We're bidding for a framework tender from the national vocational training agency: 1,000 sets a year for technical colleges. Each set is a small four-axis SCARA robot that picks jumbled parts, found by a camera, out of a vibrating tray. The practice part is a plastic linking cube: 17 mm, 2 g, with a 9 mm stud 3 mm high. The tray has to take 0.4 kg of them.

The robot needs 400 mm reach, 150 mm lift and 3 kg payload. It should return within 0.05 mm, reach 3 m/s at the tool, and press a part home with 83 N. The college bench comes from another lot. It gives us four M8 threads on a 120 mm square for the robot, 230 V single phase, 24 V DC at 8 A, compressed air and 0.6 bar of vacuum. Its maker can raise one of the two places if we say how much. Everything of ours must stand on 600 x 550 mm, leads and plugs aside, under a guard 800 mm above the lower bench level. Nothing may go under the bench. Two teachers carry and set it up, so 28 kg at most for the lot. Classrooms are dry and reach 35 °C; IP20 is enough. Mains draw is 660 W at most. The emergency stop must work through two independent channels, as ISO 10218 wants. Teachers must be able to change a circuit board with hand tools.

The ceiling price means we have to build a set for about 5,500 euros. We have welding, turning, press brakes, powder coating, milling, laser cutting and an assembly hall. Nearby are forges, extruders, moulders, gear cutters, rubber firms, foundries of every sort and board assemblers.

The designer's answer:

**What the cubes and the bench demand**

1. **Loads.** The shoulder and elbow axes are vertical, so their motors only accelerate. The 3 kg at 0.4 m is 0.48 kg m². With arms, camera and reflected rotors I estimate 1.4 kg m² at the shoulder. Pressing with 83 N at full reach tilts the shoulder by 83 × 0.4 = 33 N m. The lift holds about 35 N: payload, shaft and tool.

2. **Two levels.** With the shaft up, the cup's tip is 64 mm over the robot's foot. The tray's rim is 132 mm over the feeder's foot, and a held cube hangs 20 mm below the tip. On one level the robot would need another 88 mm. A longer column would do it, but a step in the bench costs us nothing. I ask for 100 mm, which leaves 12 mm under the cube. The tray floor lies 169 to 393 mm from the shoulder axis. The arm covers 142 to 400 mm.

3. **The controller goes into the base.** A cabinet would take bench area and a second housing. The cast pedestal holds the control board, filter and braking resistor. A sheet-steel housing above it holds the mains supply and the stop circuit.

**Four axes within 3 m/s and 0.05 mm**

4. **Shoulder and elbow.** Planetary gears are cheaper but have backlash, which the reach magnifies. I take strain-wave units, 50:1, with crossed-roller bearings.
   - Shoulder: 200 W, 0.64 × 50 = 32 N m before losses, about 24 rated and 56 peak. 56 / 1.4 = 40 rad/s², so 360°/s takes 0.16 s. The motor then turns at 3,000 rpm.
   - Elbow: 100 W, about 12 N m rated and 34 peak, against an estimated 0.3 kg m². At 430°/s its motor turns at 3,580 of 6,000 rpm.
   - The elbow motor could sit in the base and drive a belt through arm 1. On the elbow axis it adds only 0.41 × 0.225² = 0.02 kg m², and arm 1 stays 35 mm thick.

5. **Lift and roll share one shaft.** A separate screw and splined quill need a carriage and more height. A 16 mm ball screw spline with two rotary nuts does both. Turning the spline nut alone would also screw the shaft up, so the lift motor turns along.
   - Lift: lead 16 mm, belt 30:40. 2π × 0.32 × 1.33 / 0.016 = 168 N before losses, about 140 after. 1 m/s needs 5,000 rpm.
   - Roll: 20:64 and 14:42 teeth, 9.6:1 in all. At 5 N m the second belt pulls 5 / 0.0334 = 150 N, so it has 5 mm pitch and 15 mm width.
   - A 0.5 N m brake on the lift motor holds 2π × 0.5 × 1.33 / 0.016 = 262 N at the screw.

6. **Cost picks the motors.** Elbow, lift and roll use the same 100 W motor, amplifier board and bracket, though the brief sets no load for the roll.

**Shaking cubes until the stud is up**

7. **The cup takes only the stud.** At 0.6 bar the 6 mm cup holds 0.06 × π × 2.4² = 1.1 N, against 0.02 N of cube. Cubes lying otherwise are tossed again. To turn over, a cube must rise 17 × (0.707 − 0.5) = 3.5 mm. At 51.5 Hz and ±1.1 mm the tray reaches 0.36 m/s and throws it about 6 mm.

8. **Flexures, no slides.** Ball guides would roll to and fro on the same millimetre. Instead, two stages ride on 0.2 mm leaf springs and swing ±0.8 mm along and across. Eight 0.8 mm blades carry the tray frame. Together they give 8 × 190,000 × 14 × 0.8³ / 50³ = 87 N/mm, which puts the tray near 47 Hz. Working just above resonance lets two small upright voice coils do the lifting. Two flat ones shake the stages. At their peaks all four would draw 4 × 2.9 = 11.6 A, so the driver board limits them to 6 A together. The tray frame drops 2.3 mm to its lower stop. A gap of 2.5 mm over the feeder's sides would leave 0.2 mm there, which tolerances can use up; the gap is 3.5 mm and leaves 1.2 mm.

**Power, stop and a harness that twists**

9. **Supply.** A catalogue module makes 48 V, 14.6 A. Its 70 W of loss on a 0.65 K/W sink is a rise of 46 K, so a 60 mm fan blows through the housing. IP20 allows open vents; a mesh keeps swarf and screws out of the sloping ones, which face upwards. The planner limits the axes to 500 W together; with 600 W, the supply's loss alone would bring the mains draw to 660 W, before logic and fan.

10. **Stop.** Two channels open two force-guided relays in series. The motors then brake into 0.75 ohm and the lift brake closes, without a processor. Without a button nobody could call for this stop, so a bought one comes in the box. It has two opening contacts, one for each channel, and plugs in at the rear; the model doesn't have it yet.

11. **Harness.** Eight lines go through a conduit arch from the shoulder axis to the elbow axis and bypass arm 1. They are gripped 780 mm apart. The twist is 132 + 141 = 273°, or 350° a metre, which calls for torsion cable. Three of the lines are air tubes. Vacuum goes by the user's hose to the shaft's top and down a tube inside it.

**Making 1,000 sets**

- Pedestal, arm 1 and arm 2's chassis: A356, gravity die-cast with main walls of about 5 mm and draft, then milled. The pedestal needs a sand core, which pressure die casting doesn't allow. Walls welded from 3 mm steel would weigh 3 × 7.85 / (5 × 2.7) = 1.7 times as much.
- Housing, harness bracket and amplifier brackets: DC01 sheet, laser-cut and bent. Changes need no tool, and it is cheaper than a second large casting.
- Arm cover: moulded ABS, 2.5 mm; its double curves justify one mould.
- Pulleys: 6061, with teeth milled. The two roll pinions are C45.
- Feeder stages and tray frame: 6061 plate, laser-cut, with seats and flanks milled. The base is 12 mm steel, as mass for the coils to push against.
- Springs: hard 301 strip, laser-cut. The blades are tumbled to round their edges.
- Tray: white acetal, milled, with a 6 mm floor over the backlight.
- Bought: motors, gears, screw spline, brake, belts, bearings, voice coils, supply module, fan, camera, lens, connectors, conduit and stop button.

**Assembly and service**

1. Lower the shoulder drive into the pedestal; bolt arm 1 on from above.
2. Build arm 2: elbow drive, spline nut, idler, motors and belts. Tension each belt before its plate or housing is tightened. Add the screw nut and shaft.
3. Plug in the harness, fit cover and tool, and bolt arm 2 to arm 1 from below.
4. Fit the upper frame. Draw the harness into the base and clamp it with the arm stretched.
5. Plug in and fit the side covers with their boards, then the rear panel, vents and camera.
6. Build the feeder upwards. Two pins align the upright coils while the blades are screwed down. Slide in the tray.
7. For service, the shoulder amplifier comes out on its access plate and the supply boards on their covers. Arm 2's cover comes off after seven screws, the deck's plugs and hoses and the conduit's cap nut, but stays threaded on the harness.

**Check against the brief**

- Reach 400 mm: met, with 225 + 175 = 400 mm. Lift 150 mm: met beside the tray, where the tip ends 14 mm above the lower bench; over the tray, its floor ends the stroke after 59 mm.
- Payload 3 kg: to be tested. The lift gives 140 N against 35 N, but the arm's stiffness, some 550 N/mm at the lowered tool, is an estimate. This is for a gripper on the tool flange; the cup carries 30 g.
- 3 m/s: 6.28 × 0.4 + 7.5 × 0.175 = 3.8 m/s by the drives' speeds; with 3 kg to be tested.
- 0.05 mm: to be tested.
- 83 N: the lift gives 140 N; the gear bearings under 33 N m of tilt are to be tested.
- 0.4 kg in the tray: missed. 200 cubes fill 200 × 1.7³ = 983 cm³ even without gaps, and the tray holds 20.3 × 15.8 × 2.7 = 866 cm³. A deeper tray, and the higher bench step it needs, have to be worked out, or the agency asked whether a hopper may hold the rest. The blades bear the weight: they sag (9.9 + 4) / 87 = 0.16 mm; tossing a full tray is to be tested.
- Bench: four M8 on 120 mm, met; the feeder needs four M5 threads more, and robot and feeder two 6 mm dowels each. We ask the agency whether the bench's maker can add them.
- 24 V, 8 A: met by the driver board's limit. Coils, backlight and two hoppers take 6 + 0.5 + 2 × 0.5 = 7.5 A, which leaves 0.5 A for the board itself. All four coils can have their rated 1.5 A at once, but not their peaks; whether that weakens the toss is to be tested.
- Area: 491 × 469 mm with the arm folded over the tray, met by all but the stop button, whose place outside the guard the agency has to name; at work it sweeps further and could hit someone. The guard must enclose that sweep, which closer stops can narrow but not replace, as the arm still has to reach 400 mm; its outline has to be worked out. Height: 694 mm to the conduit's top, met.
- Mass: 24.9 kg and an estimated 0.3 kg for the stop button make 25.2 kg, met.
- 660 W: not shown yet. The planner holds the axes to 500 W. Logic, fan and all else on the robot's own 24 V take 3 × 24 = 72 W at most, or 80 W through a converter of 90%. With some 60 W of supply loss that makes 640 W, only 3% below the limit and on estimated losses. The draw has to be measured, and the planner's limit lowered if it is too high.
- 35 °C and IP20: to be tested.
- Two-channel stop: missed, as the feeder's 24 V is not switched by it; the rest is to be tested. Both channels must cut the feeder's 24 V too, and the relays and leads for that have to be worked out. The button must be within reach outside the guard; we ask the agency where it can be fixed.
- Board change with hand tools: possible; slowest for the feeder's driver board, which lies under the upper stage.
- 5,500 euros: not costed, which has to be done from suppliers' prices before we bid. Shared motors, bent sheet and catalogue units serve it.

Weak spots:
- The roll has no brake. With power off, 35 N on the screw puts 35 × 0.016 / 2π = 0.09 N m on the spline. Whether friction stops the load from turning itself down is to be tested. A hand may be under it, so the roll motor needs a brake like the lift's, which holds 0.5 × 9.6 = 4.8 N m; room for it has to be found.
- The camera stands askew over the tray, so the corners take further pictures. The computer that reads them is not in the set. Without it no cube is found: will the colleges supply one, or must we add it?
- The supply's large capacitor may be 30 mm high at most, to clear the harness.

Open points, none of them in the model that follows:
- Release waits for the tray's depth, the roll's brake, the stop button's place, the feeder's cut-off, the arm's sweep and the answer on the bench.
- It also waits for the answer on the computer.

design.py (build123d, millimetres) builds the pieces and their assembly, and ends with product, the parts list, where each made piece names the folder of its shop programs. Its other words: bodies: what moves as one, the first standing still; joins: how the copies of a body hold; joints: a tree, each at 0 in the pose drawn; stops: copies that meet at the end of a range; loops: pins that close a linkage; couples: gears, screws, belts and cables; springs: their two ends; cables: drawn only; order: each copy with the way it comes from, and how far; show: about six seconds of the product at work; stands: false if it is held, hung or bolted down; mounted: what a wall, door or bench holds; carries: the load of its use; yearly: how many are made in a year; spec: the ratings, loads, sizes and flows of such a product; drives: what moves each axis; tools: tool points with their payload; unit: two parts of one bought reducer or screw. Part 1 of 6:

FILE: design.py
"""SCARA robot with built-in controller, arm camera, suction tool and vibrating tray feeder."""

import math
from functools import cache

from build123d import *


UP, DOWN, FORE, AFT, LEFT, RIGHT = (0, 0, 1), (0, 0, -1), (1, 0, 0), (-1, 0, 0), (0, 1, 0), (0, -1, 0)
CUT = Mode.SUBTRACT
PITCH = {3: 0.5, 4: 0.7, 5: 0.8, 6: 1.0, 8: 1.25}
CLEARANCE = {3: 3.4, 4: 4.5, 5: 5.5, 6: 6.6, 8: 9.0}
DRILL_POINT = 140
LEAD_IN, PRESS, JOURNAL_FIT = 0.4, 0.02, 0.008
PILOT_PLAY = 0.03  # of the h7 spigots of motors, gears and nuts in their H7 seats
DOWEL_D, DOWEL_PLAY, DOWEL_SUNK, SHORT_DOWEL_SUNK = 4, 0.03, 6, 4
CLINCH_HOLE, CLINCH_BODY = {3: 4.2, 4: 5.4}, {3: (6.3, 1.5), 4: (7.9, 2)}  # self-clinching nuts: diameter, height
SHEET, BEND_R = 2, 2
BOARD = 1.6


def ring(circle, count, start=0.0, x=0.0):
    """Places on a bolt circle."""
    turns = [math.radians(start + 360 * k / count) for k in range(count)]
    return [(x + circle / 2 * math.cos(a), circle / 2 * math.sin(a)) for a in turns]


def grid(xs, ys):
    return [(x, y) for x in xs for y in ys]


def both(size, middle=0.0):
    return middle - size, middle + size


def at_x(x, places):
    return [(x, y, z) for y, z in places]


def at_y(y, places):
    return [(x, y, z) for x, z in places]


def at_z(z, places):
    return [(x, y, z) for x, y in places]


# ---- Axes. Heights of the robot are over its foot.
LINK_1, LINK_2 = 225, 175
SHOULDER_ANGLE, ELBOW_ANGLE, ROLL_ANGLE = 0, -123, -50
SHOULDER_RANGE, ELBOW_RANGE, ROLL_RANGE, STROKE = 132, 141, 360, 150
GEAR_RATIO, SCREW_LEAD = 50, 16
BENCH_STEP = 100  # the robot is bolted on higher than the feeder, so that its tool clears the tray

# ---- Pedestal
REAR, HALF_WIDTH, CAST_WALL, CAST_BLEND, CAST_DRAFT, SKIN_DRAFT = -146, 52, 5, 2, 1.5, 1.1
NOSE_X, NOSE_ROWS = 14, [(0, 20), (72, 30), (143, 38.5), (183, 40)]  # height, and how far the oval nose reaches
NOSE_TOP, SHOULDER_TOP, SHOULDER_END = 183, 190, -10
NECK_SIDE_END, NECK_FRONT, NECK_FRONT_HALF, NECK_LEAN, NECK_CORNER, NECK_BLEND = -123, -76, 10, 4, 12, 4
NECK_TOP, HEAD_TOP, HEAD_FRONT = 237, 250.5, -66
FOOT_HALF, FOOT_FRONT, FOOT_THICK = 70, 31, 8
FOOT_BOLTS = grid(both(60, -41), both(60))  # M8 on 120 x 120
FOOT_PINS, BENCH_PIN = grid((-41,), both(61)), 6  # reamed for the bench's dowels
REAR_RIM, REAR_OPENING = 7, (40, 14, 230)  # half width, sill and lintel
ROOM_TOP, J1_DECK, J1_SEAT, J1_SEAT_D, J1_OPENING = 186, 152, 168, 97, 62
CABLE_WINDOW = (-132, -93, 20)
FRAME_SCREWS = grid((-135, -113), both(27))
PLATE_X, PLATE_Z, PLATE_THICK = (-45, 12), (36, 146.5), 3
PLATE_WINDOW = (-38, 5, 49, 133)
PLATE_SCREWS = grid((-38.5, 5.5), (42.5, 140))
J1_AMP_AT = (-16.5, 84)
CONTROL_SCREWS = [(-134, 20.5), (-63, 20.5), (-63, 86), (-63, 152), (-127, 182)]
CONTROL_AT, CONTROL_SIZE, CONTROL_SPACER = (-98, 100.5), (80, 170), 10
CONTROL_STEP = (-22, 3)  # from here on the board's top edge is so much lower, and stays 3.5 under the cored ceiling
PAD_X, PAD_Z, PAD_SUNK, PAD_PROUD = (-69, -58), (182, 190), 2, 1.5
FILTER_AT, FILTER_SIZE = (-98, 14), (56, 44, 30)
RESISTOR_AT, RESISTOR_SIZE = (-22, 0), (70, 30, 16)
UNIT_SCREWS = both(20)  # under filter and resistor
EARTH_PAD, EARTH_TAPS, EARTH_LANE, PAD_DEEP, TAP_EDGE = -130, grid((32,), (58, 72)), (12, 2), 11, 5  # a boss on the left wall: its bare milled face, two threads, and the lane that is milled
GRIP_AT, GRIP_BORE, GRIP_EAR, GRIP_BAND = (-108, 0, 166), 25, 24, 0.8  # the middle of the harness's grip, and the bore, ear and band of its clamp

# ---- Upper housing and rear panel
HOUSING_FRONT, HOUSING_TOP, SLOPE_TOP, SLOPE = 54, 410.2, -74, 45
SLOPE_LENGTH = (SLOPE_TOP - REAR + SHEET) / math.cos(math.radians(SLOPE))
SLOPE_PLANE = Plane((SLOPE_TOP, 0, HOUSING_TOP), x_dir=(-1, 0, -1), z_dir=(-1, 0, 1))
VENT_ROWS, VENT_SCREW_HALF = (11, 31, 91), 39
VENT_SCREWS = grid(VENT_ROWS, both(VENT_SCREW_HALF))
VENTS, VENT_SIZE = grid((46, 56, 66, 76), (-24, 0, 24)), (7.5, 20)
VENT_EDGE, MESH_THICK, MESH_GAP, MESH_PITCH = 3, 0.5, 0.9, 1.5  # the mesh lies under the whole vent panel
FAN_AT, FAN_SIDE, FAN_HIGH, FAN_BORE, FAN_SCREWS = (-28, -10), 60, 15, 57, grid(both(25), both(25))  # on the housing's floor
GRILLE_SLOTS, GRILLE_SLOT, GRILLE_PITCH, TAIL_HALF = 9, 3.5, 6, 35
SIDE_VENTS = grid(both(6, 5), both(6, 292))
COVER_SCREWS = [(-82, 356), (20, 356)]
POWER_AT, POWER_SIZE, POWER_HOLES, STANDOFF = (-46.5, 294), (183, 83), grid(both(87.5), both(37)), 8
PANEL_SCREWS_LOW, PANEL_SCREWS_HIGH = grid(both(46), (20, 73, 228)), grid(both(43), (268, 326))
LAMP_X, LAMP_THREAD, GLAND_THREAD = -42, 22, 32
PENDANT_AT, PENDANT_THREAD = (0, 312), 20
SUB_D_REAR = [(-24, 166), (0, 166), (24, 166)]
SUB_D_SHELL, SUB_D_CUTOUT, SUB_D_SCREWS = (27.5, 10.7), (28.8, 11.4), both(16.65)  # IEC 60807, shell size A
AIR_REAR, AIR_THREAD = [(20, 136), (20, 114), (20, 91)], 12
LAN_REAR, LAN_THREAD = [(-10, 126), (-10, 100)], 16
INLET_AT, INLET_CUTOUT, INLET_FLANGE, INLET_DEEP, INLET_SCREWS = (0, 46), (27.5, 20), 3, 16, grid(both(20), (0,))  # IEC 60320 C14
CLIP_REAR, CLIP_BASE, CLIP_BORE = (20, 75), (12, 12, 1.5), 5.5
EARTH_AT, COVER_EARTH, FRAME_EARTH, EARTH_POST_D, POST_FLOOR = (-18, 76), (-20, 342), (32, 0), 7.1, 0.8  # posts on rear panel, side covers and frame
MODULE_X, MODULE_SIZE, MODULE_SPAN = 13, (117.3, 61.5, 12.7), (106.7, 50.8)  # full-brick supply module, and the span of its four earthed M3 holes
MODULE_HOLES = grid(both(MODULE_SPAN[0] / 2, MODULE_X), both(MODULE_SPAN[1] / 2))
MODULE_OUTLETS, OUTLET_HOLE = grid((MODULE_HOLES[-1][0],), (17.78, 12.7, 5.08, 0)), 2.5  # for its four stout output pins
SINK_WIDE, SINK_BASE, FIN, SINK_SCREW_FIN = 61, 4, (1.2, 31), 12  # the screws stand in place of that fin from the middle
HOOD_Z, HOOD_DEPTH, HOOD_HALF, HOOD_SCREWS = (25, 66), 35, 26, grid(both(36), (44,))
CORD_NOTCH = 14  # in the hood's far side
GLAND_HEIGHT, GLAND_SOCKET, GLAND_FLATS, CAP_THREAD = 34, 12, 42, 40
CONDUIT_D, CONDUIT_ROOT, CONDUIT_BORE, CONDUIT_PITCH, CONDUIT_RIB, CONDUIT_SPRING = 32, 28.5, 25, 4.5, 2.6, 465
GLAND_BORE, GLAND_NECK, INSERT_HIGH, INSERT_SQUEEZE = 26, 9, 8, 0.5
LINES, LANES = (4.5, 6, 6, 4.5, 3, 4.5, 4, 2.4), ring(17, 7, -137) + [(0, 0)]  # sizes and places of the lines in the harness
HARNESS_KNEES, HARNESS_BEND = (356, 363), 35  # it crosses from its grip to the gland between these heights, over the heat sink

# ---- Motors, 60 and 40 square, and strain-wave units of size 20 and 17, to their catalogue sizes
BIG_MOTOR = dict(side=60, corner=8, pilot=50, circle=70, screw=5, head=8.5, flange=6, shaft=14, reach=30, rotor=30)
SMALL_MOTOR = dict(side=40, corner=3, pilot=30, circle=46, screw=4, head=7, flange=5, shaft=8, reach=25, rotor=18)
MOTOR_BODY, MOTOR_LENGTH, MOTOR_PILOT, SHAFT_FLAT = 60, 77, 2.5, 0.5
BIG_GEAR = dict(flange=93, body=72, length=38, bolts=ring(82, 8, 22.5), bolt=5, cup=50, output=54, taps=ring(32, 8), tap=6, hub=26, set_screw=16,
                pin=(0, 41), output_pin=ring(41, 1, 22.5)[0])
SMALL_GEAR = dict(flange=79, body=63, length=37, bolts=ring(71, 6, 30), bolt=4, cup=42, output=47, taps=ring(27, 6), tap=5, hub=18, set_screw=12.5,
                  pin=(35.5, 0), output_pin=(0, 19))
GEAR_FLANGE, CUP_DEPTH, OUTPUT_TAP_DEPTH, GEAR_DOWEL = 7, 24, 11, 20
J1_FLANGE_D, J1_FLANGE_THICK, J1_FLANGE_TOP = 104, 7, 191
J2_FLANGE_D, J2_FLANGE_THICK, J2_BOSS = 84, 10, (60, 2)
RING_BORE, BIG_MOTOR_RING, SMALL_MOTOR_RING, RING_CORD = 56, 53, 33, 1.5
AMP_SIZE, AMP_HOLES, AMP_ALONG, AMP_STANDOFF = (40, 64), [(14.5, -27.5), (-14.5, 5)], 42, 6
AMP_BRACKET_X, AMP_BRACKET_THICK, AMP_BRACKET_HALF, AMP_BRACKET_TOP, AMP_FINGER = 21.5, 1.5, 20.5, 53, 12.5  # beside a small motor; its fingers begin so far from the axis

# ---- Plugs on the boards: the middle of each
AMP_PLUGS = dict(bus=(-15.4, -13.4), bus_on=(-15.4, -24.8), motor=(2, -26.2), link=(-12.5, 26.8), encoder=(1, 26.8), brake=(13.5, 26.8))
CONTROL_PLUGS = dict(power=(20, -75), arm=(-12, -76), pendant=(16, -65), stop=(-14, -65), hand=(24, -36), first_io=(-32, -40), second_io=(-32, 2), shoulder=(32, 30), ethernet=(-30, 55))
CONVERSION_PLUGS = dict(mains=(-85, 17), bus=(80, -14), earth=(48, -36.5))
POWER_PLUGS = dict(bus=(80, 0), shoulder=(-50, -6), arm=(-25, -6), resistor=(-76, -6), control=(-48, 32), lamp=(-68, 32), fan=(-24, 12))
DRIVER_PLUGS = dict(power=(-2, 43), ethernet=(-18, 22), hoppers=(-18, -28), coils=(17.5, 12), light=(0, -46))
LIGHT_PLUG = (-93, -45)

# ---- Arm 1
ARM_1_BOTTOM, ARM_1_TOP, ARM_1_END, ARM_1_WAIST = 192.3, 227.3, 44, 40.5
J1_GEAR_Z = J1_SEAT + J1_FLANGE_THICK
J1_OUTPUT, J2_OUTPUT, PILOT_DEPTH = J1_GEAR_Z + BIG_GEAR["length"], ARM_1_TOP - 2, 2
J2_GEAR_Z = J2_OUTPUT + SMALL_GEAR["length"]
J1_BOLT_SEAT, J2_BOLT_SEAT, BOLT_WELL, GEAR_WELL = 219, 217.3, 46, 76
BAY_OFF, BAY_CORNER, CROSS_RIBS, RIB_STAGGER = (46, 45), 6, (90.5, 135.5), 7  # the bays under the arm end so far from shoulder and elbow
CAP_D, CAP_RECESS, CAP_SCREWS = 64, 64.6, ring(55, 3, 60)
J1_STOP, J2_STOP, J2_BUMPER_ANGLE, BUMPER_D, BUMPER_HIGH = 85, 46.5, 15.5, 21, 7.5

# ---- Arm 2; x runs from the elbow to the shaft
ARM_2_BOTTOM, ARM_2_FLOOR, ARM_2_RIM = 236.2, 241.2, 250
SKIRT_BOTTOM, SKIRT_TOP, DECK, COVER_WALL, COVER_EDGE = 238.6, 272, 412.7, 2.5, 1.5
# Plans of the cover: height, tail, half width, radius at the tail's corners, radius of the nose, end of the full width
SKIRT_ROWS = [(SKIRT_BOTTOM, -74.5, 62, 34, 48, 117), (SKIRT_TOP, -71.5, 60.5, 33, 46.5, 117)]
BODY_ROWS = [(SKIRT_TOP, -67.5, 58, 31, 44.2, 117), (402, -45, 51.5, 24, 42.5, 117)]
CREASE = [(221, 288), (216, 312), (207, 326), (190, 337.5), (146, 355), (104, 369), (61, 382), (0, 395.5), (-48, 400), (-75, 400.5)]
# Plans of the deck: height, tail, front, half width at tail and front, corner radii at tail and front
DECK_ROWS = [(340, -53, 151, 51.5, 45, 26, 18), (DECK, -41.5, 112, 48, 41, 22, 10)]
TURRET_TOP, TURRET_R, TURRET_FLARE, TURRET_HOLE = 384, 22, [(22.4, 364), (26, 346), (34, 322)], 33
SKIRT_SCREWS, SCALLOP_R = grid((141,), both(48)), 5
DECK_SCREWS, TAIL_SCREW_Z, DECK_EDGE = grid((-25, 101), both(29)), 280, 6
SLEEVE_D, SLEEVE_WALL, SLEEVE_BOTTOM = 38, 2, 326
DECK_WINDOW = (-26, 97, 25)
AIR_DECK, SUB_D_DECK, BUTTON_AT, LAN_DECK = [(87, -15), (69, -15), (87, 9)], (42.5, 12), (71, 13), (40, -13)
NOSE_BOSS = [(29.5, ARM_2_BOTTOM), (29, 228), (22.4, 218), (22, 204)]
BRACKET_HALF, BRACKET_PAD, BRACKET_FOOT_SCREWS, PAD_TOP, ARM_EARTH_Z = 35, (-62, -45), grid((-52,), both(18)), 242, 372
CHEEK_X, CHEEK_Y, CHEEK_TOP = (122, 154), (31.5, 39.5), 302
CHEEK_SCREWS, CHEEK_DOWELS, NUT_BRACKET_THICK = grid((127, 149), both(35.5)), grid((138,), both(35.5)), 8
WEB_THICK, ELBOW_PAD = 6, (-10, 22)  # webs and pads join elbow, motor walls and cheeks into one channel, which gives 550 N/mm at the lowered tool

# ---- Ball screw spline 1616 with two rotary nuts, to its catalogue sizes
SHAFT_D, SHAFT_BORE, SHAFT_TOP, SHAFT_LENGTH = 16, 11, 490.7, 350
NUT_FLANGE_D, NUT_FLANGE, NUT_RING_D, NUT_RING, NUT_BOLTS = 64, 6, 48, 15, ring(56, 6, 30)
SPLINE_SEAT, SPLINE_NUT_D, SPLINE_NUT_Z, SPLINE_TAPS = 246, 36, (216, 267), ring(28, 4, 45)
SCREW_SEAT, SCREW_NUT_D, SCREW_NUT_Z, SCREW_TAPS = CHEEK_TOP + NUT_BRACKET_THICK, 32, (291, 324), ring(25, 4, 45)
COLLAR_D, COLLAR_HIGH, COLLAR_SLIT, COLLAR_SCREW_OFF, COLLAR_SEAT = 30, 10, 1.5, 11.7, 3.5

# ---- Belt drives
# HTD belts: pitch, width, back, and pitch line over the pulley's rim; their grooves: depth, root radius, tip radius
HTD_3M, HTD_5M = dict(pitch=3, wide=9, back=1.1, line=0.38, deep=1.3, root=1, tip=0.3), dict(pitch=5, wide=15, back=1.7, line=0.57, deep=2.2, root=1.56, tip=0.5)
GROOVE_FLARE, BELT_PLAY, PULLEY_HUB, PULLEY_FLANGE, LOOSE_FLANGE, PULLEY_CORE = 7, 1, 7, 1, 2, 7
SMALL_TEETH, IDLER_TEETH, PINION_TEETH, SPLINE_TEETH, LIFT_TEETH, SCREW_TEETH = 20, 64, 14, 42, 30, 40
FIRST_BELT, SECOND_BELT, LIFT_BELT = 234, 280, 315
FIRST_Z, SECOND_Z, LIFT_Z = 252, 265, 283
HUB_D, FLANGE_FIT = {SMALL_TEETH: 15, PINION_TEETH: 15, LIFT_TEETH: 24}, {SMALL_TEETH: 0.055, PINION_TEETH: 0.055, LIFT_TEETH: 0.07}


def htd(teeth):
    """The second roll belt, which carries the whole torque, is the coarse one."""
    return HTD_5M if teeth in (PINION_TEETH, SPLINE_TEETH) else HTD_3M


def pitch_radius(teeth):
    return teeth * htd(teeth)["pitch"] / (2 * math.pi)


def pulley_width(teeth):
    return htd(teeth)["wide"] + BELT_PLAY


def centre_distance(length, small, large):
    r, big = pitch_radius(small), pitch_radius(large)
    b = length - math.pi * (r + big)
    return (b + math.sqrt(b * b - 8 * (big - r) ** 2)) / 4


MOTOR_Y, WALL_OFF, WALL_THICK, MOTOR_PLATE, SLOTS = 22, 25, 9, 4, both(22)
IDLER_X = LINK_2 - centre_distance(SECOND_BELT, PINION_TEETH, SPLINE_TEETH)
ROLL_AT = (IDLER_X - math.sqrt(centre_distance(FIRST_BELT, SMALL_TEETH, IDLER_TEETH) ** 2 - MOTOR_Y**2), -MOTOR_Y)
LIFT_AT = (LINK_2 - math.sqrt(centre_distance(LIFT_BELT, LIFT_TEETH, SCREW_TEETH) ** 2 - MOTOR_Y**2), MOTOR_Y)
ROLL_FACE, LIFT_FACE = 276, 299
ROLL_PLATE_SCREWS = [(ROLL_AT[0] + x, -MOTOR_Y - WALL_OFF) for x in SLOTS]
LIFT_PLATE_SCREWS = [(LIFT_AT[0] + x, MOTOR_Y + WALL_OFF) for x in SLOTS]
BRAKE_SCREWS, BRAKE_SPACER, BRAKE_D, BRAKE_HIGH, BRAKE_EAR = grid(both(24.5), (0,)), 15, 38, 14, 3
IDLER_BODY, IDLER_FLANGE, IDLER_FLANGE_TOP, IDLER_Z, IDLER_TOP, CENTRE_HOLE = 28, 50, 250, (229, 251.5), 282, 2
IDLER_BOLTS, IDLER_TRAVEL, IDLER_WAY, IDLER_SLOT, IDLER_UNDER, IDLER_WELLS = grid(both(11), both(17.5)), 1.5, 28.4, 5, ARM_2_BOTTOM - 3, ring(38, 3)
BEARING_BORE, BEARING_D, BEARING_WIDE, BEARING_INNER = 8, 22, 7, 12.5  # 608 with C3 play; the upper one bears 400 N

# ---- Suction tool
TOOL_TOP, TOOL_WAIST, TOOL_BOTTOM, TOOL_PLATE, TOOL_TIP = 157, 128, 104, 4, 64
ADAPTER_D, TOOL_D, TOOL_SPIGOT, TOOL_SCREWS, TOOL_SET_SCREW = 39, 44, 20, ring(31, 4, 20), 147
TOOL_FLAT, TOOL_FLATS, SPANNER_HOLE = 1.5, (108, 122), (4.5, 138, 65)  # the hole's diameter, height and angle
STEM_THREAD, STEM_END, CUP_TOP, STEM_BARREL, STEM_NECK = 6, 71, 76, 12, 5.6
STEM_BORE, CUP_SEAT, CUP_BARB, TUBE_SEAT, TUBE_BARB = 2.5, 5, (5.8, 2), 4.1, (4.6, 4, 8)  # barbs: diameter and heights
TUBE_D, TUBE_BORE, UNION_THREAD, UNION_SCREWED, UNION_LONG, UNION_GRIP = 6, 4, 12, 8, 30, 13.5  # vacuum line in the shaft

# ---- Camera; x runs ahead of the shaft
UPRIGHT_X, UPRIGHT_Y, UPRIGHT_Z = (62, 70), (-15, 95), (245, 327)
UPRIGHT_BORES, UPRIGHT_PINS = grid((88,), (264, 292, 320)), grid((88,), (275, 309))
CAMERA_PLATE_X, CAMERA_PLATE_Y, CAMERA_PLATE_Z = (70, 78), (-15, 42), (245, 324)
CAMERA_PLATE_SCREWS, CAMERA_PLATE_HOLE = grid((35,), (258, 317)), (20, 316)
CAMERA_SIDE, CAMERA_Z, CAMERA_SCREWS, MOUNT_HIGH, C_MOUNT = 29, (254, 302), grid(both(10), (264, 288)), 9, 25.4
CAMERA_X = CAMERA_PLATE_X[1] + CAMERA_SIDE / 2
PLUG_X = 3
PLUG_SCREWS = grid((PLUG_X,), both(10))
CAMERA_FOOT_X, CAMERA_FOOT_Y, CAMERA_FOOT_THICK, CAMERA_RISER, CAMERA_WEB = 31, (-18, 30), 6, 50, 9
CAMERA_FOOT_SCREWS, UPRIGHT_SCREWS = grid((38,), both(11)), grid((66,), (-6, 20))
CAMERA_SEAT = ARM_2_BOTTOM - 1  # a milled pad
CAMERA_FOOT_DOWELS, UPRIGHT_DOWELS, CAMERA_PLATE_DOWELS = [(38, 0), (34.5, 19)], grid((66,), (1, 26.5)), grid((28,), (268, 307))

# ---- Feeder; x runs along it toward the tray clamp
FEEDER_AT, FEEDER_ANGLE = (139, -222), -42
FEEDER_END, FEEDER_HALF, FEEDER_TOP, BODY_START, SIDE_THICK = 150, 85.5, 132, -134, 2.5
INNER_HALF, BASE_THICK, BODY_TOP = FEEDER_HALF - SIDE_THICK, 12, 85  # the tray frame stays 1.2 over the body at its lower stop
PLUG_END_THICK, CLAMP_END_THICK, BOLT_SLOT, BOLT_SLOT_FLOOR = 12, 20, (39.5, 18), 133
FEEDER_BOLTS = grid((140,), both(BOLT_SLOT[0])) + grid((-143,), both(63))  # M5
FEEDER_EARTH = grid((-143,), both(76))
FEEDER_PINS = grid((-142,), both(45))  # reamed for the bench's dowels
END_SCREWS = grid((-128, 137), both(76))
SIDE_MIDDLE = (BODY_START + FEEDER_END) / 2
SIDE_SCREWS_LOW, PLUG_SIDE_X, CLAMP_SIDE_X, SIDE_SCREW_Z = grid(both(112, SIDE_MIDDLE), (5,)) + [(SIDE_MIDDLE, 5)], -128, 144, (24.5, 73)
SIDE_SCREWS = SIDE_SCREWS_LOW + grid((PLUG_SIDE_X, CLAMP_SIDE_X), SIDE_SCREW_Z)
BIG_SOCKETS, SMALL_SOCKETS, SMALL_SOCKET_THREAD = grid((43.5, 15.5), (33,)), grid((-7, -27, -47), (33,)), 8
FRAME_BOTTOM, FRAME_TOP = 88.5, 92.5
TRAY_X, TRAY_MIDDLE, TRAY_FLOOR, TRAY_FIELD, TRAY_FILLET, TRAY_CORNER, TRAY_UNDER = (-92, 124), 15, 105, (195, 150), 4, 10, 99
STRIP_THICK, STRIP_SQUEEZED = 1.5, 1  # foam under the keeper
TOE, KEEPER_THICK, KEEPER_SCREWS = (4, 2), 4.5, [(-111, -74), (-111, 74), (-120, 0)]
CATCH_SCREWS, CATCH_HALF, CATCH_TIP = grid(both(10), (111,)), 15, 141
BLANKED_HOLES = grid((129,), both(21))  # threads for a tray's accessories, shut by flush screws
CATCH_STOP, KNOB_POINT = 10, (3.2, 0.9)  # the tongue's far edge; the tip and height of the knob's cone
CLAMP_X, CLAMP_TOP, KNOB_X, KNOB_TOP, CLAMP_SCREWS, KNOB_LOCK_Z = (129, 148), 104, 136.5, 119, grid((144.5,), both(10)), 100
# Stages on leaf springs, voice coils and backlight, about the tray's middle
SHAKE, BOUNCE, STAGE_THICK, STAGE_GAP = 0.8, 2.3, 6, 16
LOWER_Z = BASE_THICK + STAGE_GAP
LOWER_TOP = LOWER_Z + STAGE_THICK
UPPER_Z = LOWER_TOP + STAGE_GAP
UPPER_TOP = UPPER_Z + STAGE_THICK
LOWER_HALF, HANGER_THICK, HANGER_LEG, HANGER_GAP = (48, 56), 10, 9, 3
MAGNET_SCREWS, COIL_SCREWS = grid(both(31), (0,)), grid((0,), both(9))
LEAF_THICK, LEAF_WIDE, LEAF_BAND, LEAF_BAR = 0.2, 60, 15, 2  # a pair gives 22 N/mm, and bears 360 MPa at the stops
LEAF_SCREWS = grid(both((LEAF_WIDE - LEAF_BAND) / 2), (STAGE_THICK / 2, STAGE_THICK * 1.5 + STAGE_GAP))
LEAF_PIN, LEAF_PIN_SUNK, LEAF_PIN_X = 2, 4, both(17.5)  # dowels, which set the flat coils' gaps
LEAF_PINS = grid(LEAF_PIN_X, [y for _, y in LEAF_SCREWS[:2]])
POSTS, POST_D, POST_FLATS, LIFT_COILS = grid(both(122), both(62)), 10, 8, grid(both(115), (0,))
MAGNET_D, COIL_D, COIL_PILOT = 25, 24, 1  # of the upright voice coils, which stand in bored seats
SETTING_HOLES, FINGER_HALF = [(-103, -12), (103, 12)], 18  # in line through tray frame and upper stage, for two setting pins
BLADE_THICK, BLADE_WIDE, BLADE_FREE, BLADE_SPREAD, ROOT_LONG = 0.8, 14, 50, 20, 12
ROOT_OFF, ROOT_SCREWS = (POST_D + ROOT_LONG) / 2 + BLADE_FREE, grid((0,), both(4))
LIGHT_POSTS, LIGHT_SIZE, LIGHT_SPACER, DIFFUSER_SPACER, DIFFUSER = grid(both(45), both(69)), (196, 150), 50, 18, (200, 160, 3)
DRIVER_AT, DRIVER_SIZE, DRIVER_HOLES, DRIVER_SPACER = (-103, 0), (48, 120), grid(both(19.5), both(55)), 6
CUBE, CUBE_STUD = 17, (9, 3)
# Loose parts: x, y, turn, and whether the stud is up
RED_CUBES = [(-55, -17, 10, 0), (-26, -40, 5, 1), (-35, 44, 0, 1), (-19, 25, 95, 0), (8, 41, 50, 0), (50, -36, 10, 0), (92, -36, -20, 0)]
WHITE_CUBES = [(-52, 8, 100, 0), (10, -6, 5, 1), (21, -26, 10, 0), (42, 28, 40, 0), (-57, 50, 0, 1)]

ROBOT = Pos(0, 0, BENCH_STEP)
ARM_1 = ROBOT * Rot(0, 0, SHOULDER_ANGLE)
ARM_2 = ARM_1 * Pos(LINK_1, 0, 0) * Rot(0, 0, ELBOW_ANGLE)
QUILL = ARM_2 * Pos(LINK_2, 0, 0)
SPINDLE = QUILL * Rot(0, 0, ROLL_ANGLE)
FEEDER = Pos(*FEEDER_AT, 0) * Rot(0, 0, FEEDER_ANGLE)
STAGES = FEEDER * Pos(TRAY_MIDDLE, 0, 0)


# ======== Features that many pieces share; each works on the part being built


def facing(point, out):
    """The place at a point whose z looks the way `out`."""
    return Location(Plane(point, x_dir=LEFT if abs(Vector(out).X) > 0.1 else FORE, z_dir=out))


def outline(points, plane=Plane.XY, radius=0.0):
    with BuildSketch(plane) as sketch:
        Polygon(*points, align=None)
        if radius:
            fillet(sketch.vertices(), radius)
    return sketch.sketch


def oblong(xs, ys, plane=Plane.XY, radius=0.0):
    (x0, x1), (y0, y1) = sorted(xs), sorted(ys)
    return outline([(x0, y0), (x1, y0), (x1, y1), (x0, y1)], plane, radius)


def level(z):
    return Plane.XY.offset(z)


def side(y):
    """The x, z plane at y."""
    return Plane.XZ.offset(-y)


def block(xs, ys, zs, radius=0.0, mode=Mode.ADD):
    extrude(oblong(xs, ys, level(min(zs)), radius), abs(zs[1] - zs[0]), dir=UP, mode=mode)


def disc(d, zs, places=((0, 0),), mode=Mode.ADD):
    with Locations(*at_z(sum(zs) / 2, places)):
        Cylinder(d / 2, abs(zs[1] - zs[0]), mode=mode)


@cache
def of_revolution(profile):
    with BuildPart() as part:
        revolve(outline(profile, Plane.XZ), Axis.Z)
    return part.part


def turned(profile, places=((0, 0),), mode=Mode.ADD):
    """A body of revolution from (radius, z) corners."""
    shape = of_revolution(tuple(profile))
    with Locations(*at_z(0, places)):
        add(shape, mode=mode)


def hole(points, out, steps):
    """Holes of (diameter, depth) corners, whose mouths look the way `out`."""
    shape = of_revolution(((0, 0), *((d / 2, -depth) for d, depth in steps), *([(0, -steps[-1][1])] if steps[-1][0] else [])))
    with Locations(*[facing(p, out) for p in points]):
        add(shape, mode=CUT)


def drilled(points, out, d, depth):
    hole(points, out, [(d, 0), (d, depth)])


def pointed(d, depth):
    return [(d, depth), (0, depth + d / 2 / math.tan(math.radians(DRILL_POINT / 2)))]


def tapped(points, out, size, depth):
    """Blind threads, with the core hole two pitches deeper."""
    core = round(size - PITCH[size], 1)
    hole(points, out, [(size, 0), (size, depth), (core, depth), *pointed(core, depth + 2 * PITCH[size])])


def countersunk(points, out, size, depth):
    head = 2.24 * size  # ISO 10642
    hole(points, out, [(head, 0), (CLEARANCE[size], (head - CLEARANCE[size]) / 2), (CLEARANCE[size], depth)])


def counterbored(points, out, size, depth, head, sunk):
    hole(points, out, [(head, 0), (head, sunk), (CLEARANCE[size], sunk), (CLEARANCE[size], depth)])


def seat(points, out, d, depth):
    """A bore with a lead-in."""
    hole(points, out, [(d + 2 * LEAD_IN, 0), (d, LEAD_IN), (d, depth)])


def dowel_seat(points, out, depth, d=DOWEL_D - PRESS):
    """Blind and reamed, to grip a dowel unless d gives it play."""
    hole(points, out, [(d, 0), (d, depth), (3.8, depth), *pointed(3.8, depth + 1)])


def slots(places, d, travel, zs):
    """Slots along x, in which something d across moves `travel` each way."""
    with BuildSketch(level(zs[0])) as sketch:
        with Locations(*places):
            SlotCenterToCenter(2 * travel, d)
    extrude(sketch.sketch, zs[1] - zs[0], mode=CUT)


def placed(places, x=0.0, y=0.0, turn=0.0):
    """A hole pattern turned and moved."""
    c, s = math.cos(math.radians(turn)), math.sin(math.radians(turn))
    return [(x + c * u - s * v, y + s * u + c * v) for u, v in places]


def sub_d_opening(plane):
    """The cut-out of a D-sub socket, with open notches for its screws."""
    with BuildSketch(plane) as sketch:
        RectangleRounded(*SUB_D_CUTOUT, 1)
        SlotCenterToCenter(2 * SUB_D_SCREWS[1], 3.2)
    extrude(sketch.sketch, -SHEET, mode=CUT)


def bent(path, plane, thick=SHEET, radius=BEND_R):
    """The section of a bent strip: `path` is one face of it, and the metal lies to its left."""
    ways = [(Vector(b) - Vector(a)).normalized() for a, b in zip(path, path[1:])]
    lefts = [Vector(-w.Y, w.X) for w in ways]
    mitres = [lefts[0], *((a + b) / (1 + a.dot(b)) for a, b in zip(lefts, lefts[1:])), lefts[-1]]
    other = [Vector(p) + m * thick for p, m in zip(path, mitres)]
    with BuildSketch(plane) as sketch:
        Polygon(*path, *[(p.X, p.Y) for p in reversed(other)], align=None)
        for k in range(1, len(path) - 1):
            inside, outside = (other[k], path[k]) if ways[k - 1].cross(ways[k]).Z > 0 else (path[k], other[k])
            fillet(sketch.vertices().sort_by_distance(outside)[0], radius + thick)
            fillet(sketch.vertices().sort_by_distance(inside)[0], radius)
    return sketch.sketch


def hexagon(flats, zs, mode=Mode.ADD, turn=0):
    extrude(outline(ring(flats / math.cos(math.pi / 6), 6, turn), level(zs[0])), zs[1] - zs[0], dir=UP, mode=mode)


def drafted(depth, angle=CAST_DRAFT):
    return depth * math.tan(math.radians(angle))


def blend(boss, z):
    """A boss whose root at z is rounded into the floor that it stands on."""
    root = boss.faces().sort_by_distance(boss.center() + (0, 0, z - boss.center().Z))[0]
    with BuildPart() as part:
        add(boss)
        extrude(Face(root.outer_wire().offset_2d(CAST_BLEND + 0.1)), 1, dir=root.normal_at())
        fillet([e for e in part.edges() if root.outer_wire().distance_to(e.position_at(0.3)) < 0.01], CAST_BLEND)
    return part.part


def post(d, zs, places, blended=False):
    """A cast boss, d across at its end zs[1] and wider at its root."""
    shape = of_revolution(((0, zs[0]), (d / 2 + drafted(abs(zs[1] - zs[0])), zs[0]), (d / 2, zs[1]), (0, zs[1])))
    for x, y in places:
        add(blend(Pos(x, y) * shape, zs[0]) if blended else Pos(x, y) * shape)


def wall(xs, ys, zs, radius, blended=False):
    """A cast wall of that plan at its end zs[1], wider at its root."""
    more = drafted(abs(zs[1] - zs[0]))
    (x0, x1), (y0, y1) = sorted(xs), sorted(ys)
    with BuildPart() as part:
        loft([oblong((x0 - more, x1 + more), (y0 - more, y1 + more), level(zs[0]), radius + more), oblong(xs, ys, level(zs[1]), radius)], ruled=True)
    add(blend(part.part, zs[0]) if blended else part.part)


def web(start, end, zs):
    """A cast web between two places, wider at its root."""
    middle, run = (Vector(start) + Vector(end)) / 2, Vector(end) - Vector(start)
    sections = []
    for z, thick in zip(zs, (WEB_THICK + 2 * drafted(zs[1] - zs[0]), WEB_THICK)):
        with BuildSketch(level(z)) as sketch:
            with Locations(middle):
                SlotCenterToCenter(run.length, thick, rotation=math.degrees(math.atan2(run.Y, run.X)))
        sections.append(sketch.sketch)
    with BuildPart() as part:
        loft(sections, ruled=True)
    add(part.part)


def board_corners(size, step=None):
    """A `step` sets the -y edge back by its second size, from its first on."""
    x, y = size[0] / 2, size[1] / 2
    return [(x, y), (-x, y), (-x, -y), *([(step[0], -y), (step[0], step[1] - y), (x, step[1] - y)] if step else [(x, -y)])]


def make_board(size, holes, step=None):
    with BuildPart() as part:
        extrude(outline(board_corners(size, step), radius=1), BOARD, dir=UP)
        drilled(at_z(BOARD, holes), UP, 3.2, BOARD)
    return part.part


# ======== Base


def nose(inset=0.0):
    """Sections of the pedestal's oval nose."""
    sections = []
    for z, reach in NOSE_ROWS:
        with BuildSketch(level(z)) as sketch:
            with Locations((NOSE_X, 0)):
                Ellipse(reach - inset, HALF_WIDTH - inset, rotation=180)
            split(bisect_by=Plane.YZ.offset(NOSE_X))
        sections.append(sketch.sketch)
    return sections


def neck(z, inset=0.0):
    """The neck is pointed in plan, so that arm 1 swings back beside it."""
    front = NECK_FRONT + NECK_LEAN * (z - SHOULDER_TOP) / (NECK_TOP - SHOULDER_TOP) - inset
    half = [(REAR + inset, HALF_WIDTH - inset), (NECK_SIDE_END - inset / 2, HALF_WIDTH - inset), (front, NECK_FRONT_HALF - inset / 2)]
    with BuildSketch(level(z)) as sketch:
        Polygon(*[(x, -y) for x, y in half], (front + 1, 0), *half[::-1], align=None)
        fillet([v for v in sketch.vertices() if v.X > NECK_SIDE_END - CAST_WALL], NECK_CORNER - inset)
    return sketch.sketch


def ridged(half, bottom, edge, plane):
    """A section whose top is drafted to both sides of the parting."""
    return outline([(-half, bottom), (half, bottom), (half, edge), (0, edge + math.copysign(drafted(half, SKIN_DRAFT), edge - bottom)), (-half, edge)], plane)


def blended_neck():
    """Shoulders, neck and head. The neck is rounded into both, and the rounds run out on the flat sides."""
    spare, crown = 2 * NECK_BLEND, drafted(HALF_WIDTH, SKIN_DRAFT)
    back, wide, fall = REAR - spare, HALF_WIDTH + spare, drafted(spare, SKIN_DRAFT)
    with BuildPart() as decks:
        extrude(ridged(wide, NOSE_TOP, SHOULDER_TOP - fall, Plane.YZ.offset(back)), SHOULDER_END - back, dir=FORE)
        for y in both(wide):
            loft([oblong((back, HEAD_FRONT + crown), (NECK_TOP - crown, HEAD_TOP), side(0)), oblong((back, HEAD_FRONT - fall), (NECK_TOP + fall, HEAD_TOP), side(y))], ruled=True)
    with BuildPart() as part:
        loft([neck(ROOM_TOP, -0.3), neck(NECK_TOP + 2, -0.3)], ruled=True)
        add(decks.part)
        fillet([e for e in part.edges(Select.NEW) if e.center().X > REAR], NECK_BLEND)
        block((REAR, HOUSING_FRONT), both(HALF_WIDTH), (0, HOUSING_TOP), mode=Mode.INTERSECT)
    return part.part


@cache
def pedestal_skin():
    """The outside as cast: the die parts on the middle plane."""
    with BuildPart() as part:
        corners, edge = [(REAR, FOOT_HALF), (FOOT_FRONT - 5, FOOT_HALF), (FOOT_FRONT, FOOT_HALF - 5)], FOOT_THICK + 1.1
        extrude(outline([*[(x, -y) for x, y in corners], (NOSE_X + NOSE_ROWS[0][1] + 2, 0), *corners[::-1]]), 2 * FOOT_THICK, dir=UP)
        extrude(ridged(FOOT_HALF, 0, edge, Plane.YZ.offset(REAR)), HOUSING_FRONT - REAR, dir=FORE, mode=Mode.INTERSECT)
        block((REAR, NOSE_X), both(HALF_WIDTH), (0, NOSE_TOP))
        loft(nose())
        add(blended_neck())
        for way in (-1, 1):
            extrude(oblong(PAD_X, (PAD_Z[0], PAD_Z[1] + 5), side(way * HALF_WIDTH), 1.6), PAD_SUNK, dir=(0, -way, 0), mode=CUT)
        extrude(oblong(PLATE_X, PLATE_Z, side(-HALF_WIDTH), 4), PLATE_THICK, dir=LEFT, mode=CUT)
    return part.part


GRIP_PAD, GRIP_TAP = GRIP_AT[0] + GRIP_BORE / 2 + GRIP_BAND, [(GRIP_AT[1] + GRIP_EAR, GRIP_AT[2])]


def wall_boss(face, taps, proud=0.0):
    """Stands off the left wall, for threads that are reached through the rear opening."""
    (y, low), (_, high) = taps[0], taps[-1]
    extrude(oblong((face - proud, face + PAD_DEEP), (low - TAP_EDGE - 1, high + TAP_EDGE + 1), side(y - TAP_EDGE), CAST_BLEND), HALF_WIDTH - y + TAP_EDGE, dir=LEFT, mode=CUT)


@cache
def pedestal_room():
    """What the sand core leaves free."""
    inner, half, sill, lintel = HALF_WIDTH - CAST_WALL, *REAR_OPENING
    with BuildPart() as part:
        block((REAR + REAR_RIM, NOSE_X), both(inner), (0, ROOM_TOP))
        loft(nose(CAST_WALL))
        block((REAR, HOUSING_FRONT), both(HALF_WIDTH), (-1, FOOT_THICK), mode=CUT)
        fillet({*part.edges().group_by(Axis.Z)[0], *part.edges().filter_by(Axis.Z).group_by(Axis.X)[0]}, CAST_BLEND)
        block((-28, HOUSING_FRONT), both(HALF_WIDTH), (J1_DECK, NECK_TOP), mode=CUT)
        disc(J1_FLANGE_D + 2 * CAST_WALL, (J1_DECK, NECK_TOP), mode=CUT)
        block((PLATE_X[0] - 4, HOUSING_FRONT), (-HALF_WIDTH, -inner + 5), (PLATE_Z[0] - 4, J1_DECK), mode=CUT)
        loft([neck(ROOM_TOP, CAST_WALL), neck(NECK_TOP + 2, CAST_WALL)], ruled=True)
        block((REAR, REAR + REAR_RIM), both(HALF_WIDTH), (0, HEAD_TOP), mode=CUT)
        extrude(oblong(both(half), (sill, lintel), Plane.YZ.offset(REAR), 6), REAR_RIM + 1, dir=FORE)
        block(CABLE_WINDOW[:2], both(CABLE_WINDOW[2]), (NECK_TOP - 1, HEAD_TOP), 8)
        block(both(J1_OPENING / 2), both(J1_OPENING / 2), (J1_DECK - 1, J1_SEAT), 8)
        block((-J1_OPENING / 2 - 6, 0), both(9), (J1_DECK - 1, J1_SEAT), 3)  # passes the motor's sockets
        extrude(oblong(PLATE_WINDOW[:2], PLATE_WINDOW[2:], side(-HALF_WIDTH), 5), 12, dir=LEFT)
        wall_boss(EARTH_PAD, EARTH_TAPS, EARTH_LANE[1])
        wall_boss(GRIP_PAD, GRIP_TAP)
    return part.part


def unit_screws(at):
    return [(at[0] + x, at[1]) for x in UNIT_SCREWS]


def make_pedestal():
    with BuildPart() as part:
        add(pedestal_skin())
        add(pedestal_room(), mode=CUT)
        disc(J1_FLANGE_D + 1, (NOSE_TOP, SHOULDER_TOP + 2), mode=CUT)
        seat([(0, 0, NOSE_TOP)], UP, J1_SEAT_D, NOSE_TOP - J1_SEAT)
        drilled(at_z(J1_SEAT, BIG_GEAR["bolts"]), UP, BIG_GEAR["bolt"], J1_SEAT - J1_DECK)
        dowel_seat(at_z(J1_SEAT, [BIG_GEAR["pin"]]), UP, DOWEL_SUNK)
        drilled(at_z(HEAD_TOP, FRAME_SCREWS), UP, 5, HEAD_TOP - NECK_TOP - 2)
        drilled(at_z(0, FOOT_BOLTS), DOWN, CLEARANCE[8], FOOT_THICK)
        drilled(at_z(0, FOOT_PINS), DOWN, BENCH_PIN, FOOT_THICK)
        countersunk(at_z(0, unit_screws(FILTER_AT) + unit_screws(RESISTOR_AT)), DOWN, 4, FOOT_THICK)
        tapped(at_x(REAR, PANEL_SCREWS_LOW), AFT, 4, 8)
        (y, low), (_, high), (lane, sunk) = *EARTH_TAPS, EARTH_LANE
        block((EARTH_PAD - sunk, EARTH_PAD), both(lane / 2, y), (low - lane, high + lane), mode=CUT)
        drilled(at_x(EARTH_PAD, EARTH_TAPS) + at_x(GRIP_PAD, GRIP_TAP), AFT, 4, PAD_DEEP)
        drilled(at_y(PLATE_THICK - HALF_WIDTH, PLATE_SCREWS), RIGHT, 3, 7)
        countersunk(at_y(-HALF_WIDTH, CONTROL_SCREWS), RIGHT, 3, CAST_WALL)
        for way in (-1, 1):
            block((REAR, HOUSING_FRONT), (way * HALF_WIDTH, way * FOOT_HALF), (FOOT_THICK, 2 * FOOT_THICK), mode=CUT)
    return part.part


def make_stop_pad():
    with BuildPart() as part:
        block(both((PAD_X[1] - PAD_X[0]) / 2 - 0.2), both((PAD_Z[1] - PAD_Z[0]) / 2 - 0.2), (0, PAD_SUNK + PAD_PROUD), 1.6)
    return part.part


J1_AMP_PLACE = facing((J1_AMP_AT[0], STANDOFF - HALF_WIDTH, J1_AMP_AT[1]), LEFT) * Rot(0, 0, 180)
J1_AMP_POSTS = [(J1_AMP_AT[0] - x, J1_AMP_AT[1] + y) for x, y in AMP_HOLES]
POWER_POSTS = [(POWER_AT[0] + x, POWER_AT[1] + z) for x, z in POWER_HOLES]
STANDOFF_HOLE = 4.2


def make_access_plate():
    gap = 0.8
    with BuildPart() as part:
        extrude(oblong((PLATE_X[0] + gap, PLATE_X[1] - gap), (PLATE_Z[0] + gap, PLATE_Z[1] - gap), side(-HALF_WIDTH), 3.5), PLATE_THICK, dir=LEFT)
        countersunk(at_y(-HALF_WIDTH, PLATE_SCREWS), RIGHT, 3, PLATE_THICK)
        drilled(at_y(-HALF_WIDTH, J1_AMP_POSTS), RIGHT, STANDOFF_HOLE, PLATE_THICK)
    return part.part


def on_slope(along, across=0.0, over=0.0):
    return tuple(SLOPE_PLANE.from_local_coords((along, across, over)))


SLOPE_OUT = tuple(SLOPE_PLANE.z_dir)

def make_upper_frame():
    """Tail, floor, front and top of the upper housing, with a tab for the vent panel and two for the side covers. The tail is narrow, to clear the boards."""
    half, step, tab = HALF_WIDTH - SHEET, HEAD_FRONT + 2, on_slope(VENT_ROWS[0] + 7)
    flat_half, corner = half - SHEET - BEND_R, SHEET + BEND_R
    ear_top, ear_bottom, ear_rear = HOUSING_TOP - corner - 3, COVER_SCREWS[0][1] - 8, COVER_SCREWS[0][0] - 8
    path = [(REAR + 3, HEAD_TOP), (step, HEAD_TOP), (step, NECK_TOP), (HOUSING_FRONT, NECK_TOP), (HOUSING_FRONT, HOUSING_TOP), (SLOPE_TOP, HOUSING_TOP), (tab[0], tab[2])]
    with BuildPart() as part:
        extrude(bent(path, side(-half)), 2 * half, dir=LEFT)
        for way in (-1, 1):
            block((REAR, HOUSING_FRONT), (way * flat_half, way * half), (HOUSING_TOP - corner - 1, HOUSING_TOP), mode=CUT)
            block((REAR, step + corner + 1), (way * TAIL_HALF, way * half), (NECK_TOP + corner + 1, HEAD_TOP + SHEET), mode=CUT)
            block((REAR, SLOPE_TOP + 3), (way * flat_half, way * half), (ear_bottom, HOUSING_TOP), mode=CUT)
            lip = [(way * half, ear_top), (way * half, HOUSING_TOP), (way * (flat_half - 1), HOUSING_TOP)]
            extrude(bent(lip[::way], Plane.YZ.offset(SLOPE_TOP + 5)), HOUSING_FRONT - SLOPE_TOP - 12, dir=FORE)
            ear = [(SLOPE_TOP + 5, ear_top), (ear_rear, ear_top - 25), (ear_rear, ear_bottom), (HOUSING_FRONT - 7, ear_bottom), (HOUSING_FRONT - 7, ear_top)]
            extrude(outline(ear, side(way * half)), SHEET, dir=(0, -way, 0))
            drilled(at_y(way * half, COVER_SCREWS), (0, way, 0), CLINCH_HOLE[3], SHEET)
        block(CABLE_WINDOW[:2], both(CABLE_WINDOW[2] + 1), (HEAD_TOP, HEAD_TOP + SHEET), 8, CUT)
        drilled(at_z(HEAD_TOP, FRAME_SCREWS), DOWN, CLEARANCE[5], SHEET)
        drilled([(0, 0, HOUSING_TOP)], UP, GLAND_THREAD + 0.4, SHEET)
        drilled([(LAMP_X, 0, HOUSING_TOP)], UP, LAMP_THREAD + 0.4, SHEET)
        drilled([on_slope(*p) for p in VENT_SCREWS[:2]], SLOPE_OUT, CLINCH_HOLE[3], SHEET)
        drilled(at_z(NECK_TOP, [FRAME_EARTH]), DOWN, EARTH_POST_D, SHEET)
        countersunk(at_z(NECK_TOP, placed(FAN_SCREWS, *FAN_AT)), DOWN, 3, SHEET)
        for k in range(GRILLE_SLOTS):  # the fan's inlet
            x = (k - GRILLE_SLOTS // 2) * GRILLE_PITCH
            block(both(GRILLE_SLOT / 2, FAN_AT[0] + x), both(math.sqrt((FAN_BORE / 2) ** 2 - x * x), FAN_AT[1]), (NECK_TOP, NECK_TOP + SHEET), 1.5, CUT)
    return part.part


def side_cover(way):
    seam, flange, corner = 1.0, 15, SHEET + BEND_R
    knee = HOUSING_TOP - (SLOPE_TOP - REAR - corner) - seam
    face = [(HEAD_FRONT + seam, NECK_TOP), (HOUSING_FRONT, NECK_TOP), (HOUSING_FRONT, HOUSING_TOP), (SLOPE_TOP + seam, HOUSING_TOP), (REAR + corner, knee), (REAR + corner, HEAD_TOP + 0.3), (HEAD_FRONT + seam, HEAD_TOP + 0.3)]
    path = [(REAR + corner + 1, way * HALF_WIDTH), (REAR, way * HALF_WIDTH), (REAR, way * (HALF_WIDTH - flange))]
    with BuildPart() as part:
        extrude(outline(face, side(way * HALF_WIDTH)), SHEET, dir=(0, -way, 0))
        extrude(bent(path[::way], level(HEAD_TOP + 0.3)), knee - HEAD_TOP - 9, dir=UP)
        countersunk(at_y(way * HALF_WIDTH, COVER_SCREWS), (0, way, 0), 3, SHEET)
        drilled(at_y(way * HALF_WIDTH, POWER_POSTS), (0, way, 0), STANDOFF_HOLE, SHEET)
        drilled([p for p in at_x(REAR, PANEL_SCREWS_HIGH) if p[1] * way > 0], AFT, CLINCH_HOLE[4], SHEET)
        drilled(at_y(way * HALF_WIDTH, [COVER_EARTH]), (0, way, 0), EARTH_POST_D, SHEET)
        if way > 0:
            for x, z in SIDE_VENTS:
                extrude(oblong(both(4, x), both(4, z), side(HALF_WIDTH), 1), SHEET, dir=RIGHT, mode=CUT)
    return part.part


def make_right_cover():
    return side_cover(-1)


def make_left_cover():
    return side_cover(1)


PANEL_FACE = REAR - SHEET


def make_rear_panel():
    knee, tab = on_slope(SLOPE_LENGTH), on_slope(VENT_ROWS[1] - 7)
    with BuildPart() as part:
        extrude(bent([(tab[0], tab[2]), (knee[0], knee[2]), (PANEL_FACE, 2)], side(-HALF_WIDTH)), 2 * HALF_WIDTH, dir=LEFT)
        for way in (-1, 1):
            block((PANEL_FACE, 0), (way * (HALF_WIDTH - 5), way * HALF_WIDTH), (knee[2] - 4, HOUSING_TOP), mode=CUT)
        drilled(at_x(PANEL_FACE, PANEL_SCREWS_LOW + PANEL_SCREWS_HIGH), AFT, CLEARANCE[4], SHEET)
        for places, thread in (([PENDANT_AT], PENDANT_THREAD), (AIR_REAR, AIR_THREAD), (LAN_REAR, LAN_THREAD)):
            drilled(at_x(PANEL_FACE, places), AFT, thread + 0.4, SHEET)
        for at in at_x(PANEL_FACE, SUB_D_REAR):
            sub_d_opening(Plane(at, x_dir=UP, z_dir=AFT))
        extrude(oblong(*[both(size / 2, at) for size, at in zip(INLET_CUTOUT, INLET_AT)], Plane.YZ.offset(PANEL_FACE), 1), SHEET, dir=FORE, mode=CUT)
        drilled(at_x(PANEL_FACE, placed(INLET_SCREWS, *INLET_AT)), AFT, CLEARANCE[3], SHEET)
        drilled(at_x(PANEL_FACE, HOOD_SCREWS), AFT, CLINCH_HOLE[3], SHEET)
        drilled(at_x(PANEL_FACE, [EARTH_AT]), AFT, EARTH_POST_D, SHEET)
        drilled([on_slope(*p) for p in VENT_SCREWS[2:]], SLOPE_OUT, CLINCH_HOLE[3], SHEET)
        extrude(oblong((VENT_ROWS[1] + 8, VENT_ROWS[2] - 8), both(VENT_SCREW_HALF - 1), SLOPE_PLANE, 3), SHEET, dir=-SLOPE_PLANE.z_dir, mode=CUT)
    return part.part


def make_vent_panel():
    with BuildPart() as part:
        block((VENT_EDGE, SLOPE_LENGTH - VENT_EDGE), both(HALF_WIDTH), (0, SHEET), 2)
        drilled(at_z(0, VENT_SCREWS), DOWN, CLEARANCE[3], SHEET)
        for x, y in VENTS:
            block(both(VENT_SIZE[0] / 2, x), both(VENT_SIZE[1] / 2, y), (0, SHEET), 1, CUT)
    return part.part


def make_inlet_hood():
    """Guards the mains plug and keeps it in. The inlet is flush, which leaves 33 for an angled plug of 28; its cord leaves level, by the notch."""
    back, foot, corner = PANEL_FACE - HOOD_DEPTH, HOOD_SCREWS[1][0] + 5, SHEET + BEND_R
    top = HOOD_Z[1] - corner - 0.5
    with BuildPart() as part:
        plan = [(PANEL_FACE, foot), (PANEL_FACE, HOOD_HALF - SHEET), (back + SHEET, HOOD_HALF - SHEET)]
        extrude(bent([*[(x, -y) for x, y in plan], *plan[::-1]], level(HOOD_Z[0])), top - HOOD_Z[0], dir=UP)
        roof = [(PANEL_FACE - 0.5, HOOD_Z[1]), (back, HOOD_Z[1]), (back, top - 1)]
        extrude(bent(roof, side(corner + 0.5 - HOOD_HALF)), 2 * (HOOD_HALF - corner - 0.5), dir=LEFT)
        drilled(at_x(PANEL_FACE, HOOD_SCREWS), FORE, CLEARANCE[3], SHEET)
        notch = oblong(both(CORD_NOTCH / 2, PANEL_FACE - HOOD_DEPTH / 2), (0, INLET_AT[1] + CORD_NOTCH / 2), side(HOOD_HALF), CORD_NOTCH / 2 - 1)
        extrude(notch, SHEET, dir=RIGHT, mode=CUT)
    return part.part


def ring_groove(bore, z, out=1):
    """Corners of a groove that squeezes the O-ring by a fifth, from the outside inward, in a face that looks up (1) or down (-1)."""
    inner, outer, floor = bore / 2 - 0.2, bore / 2 + RING_CORD + 0.4, z - out * 0.8 * RING_CORD
    return [(outer, z), (outer, floor), (inner, floor), (inner, z)]
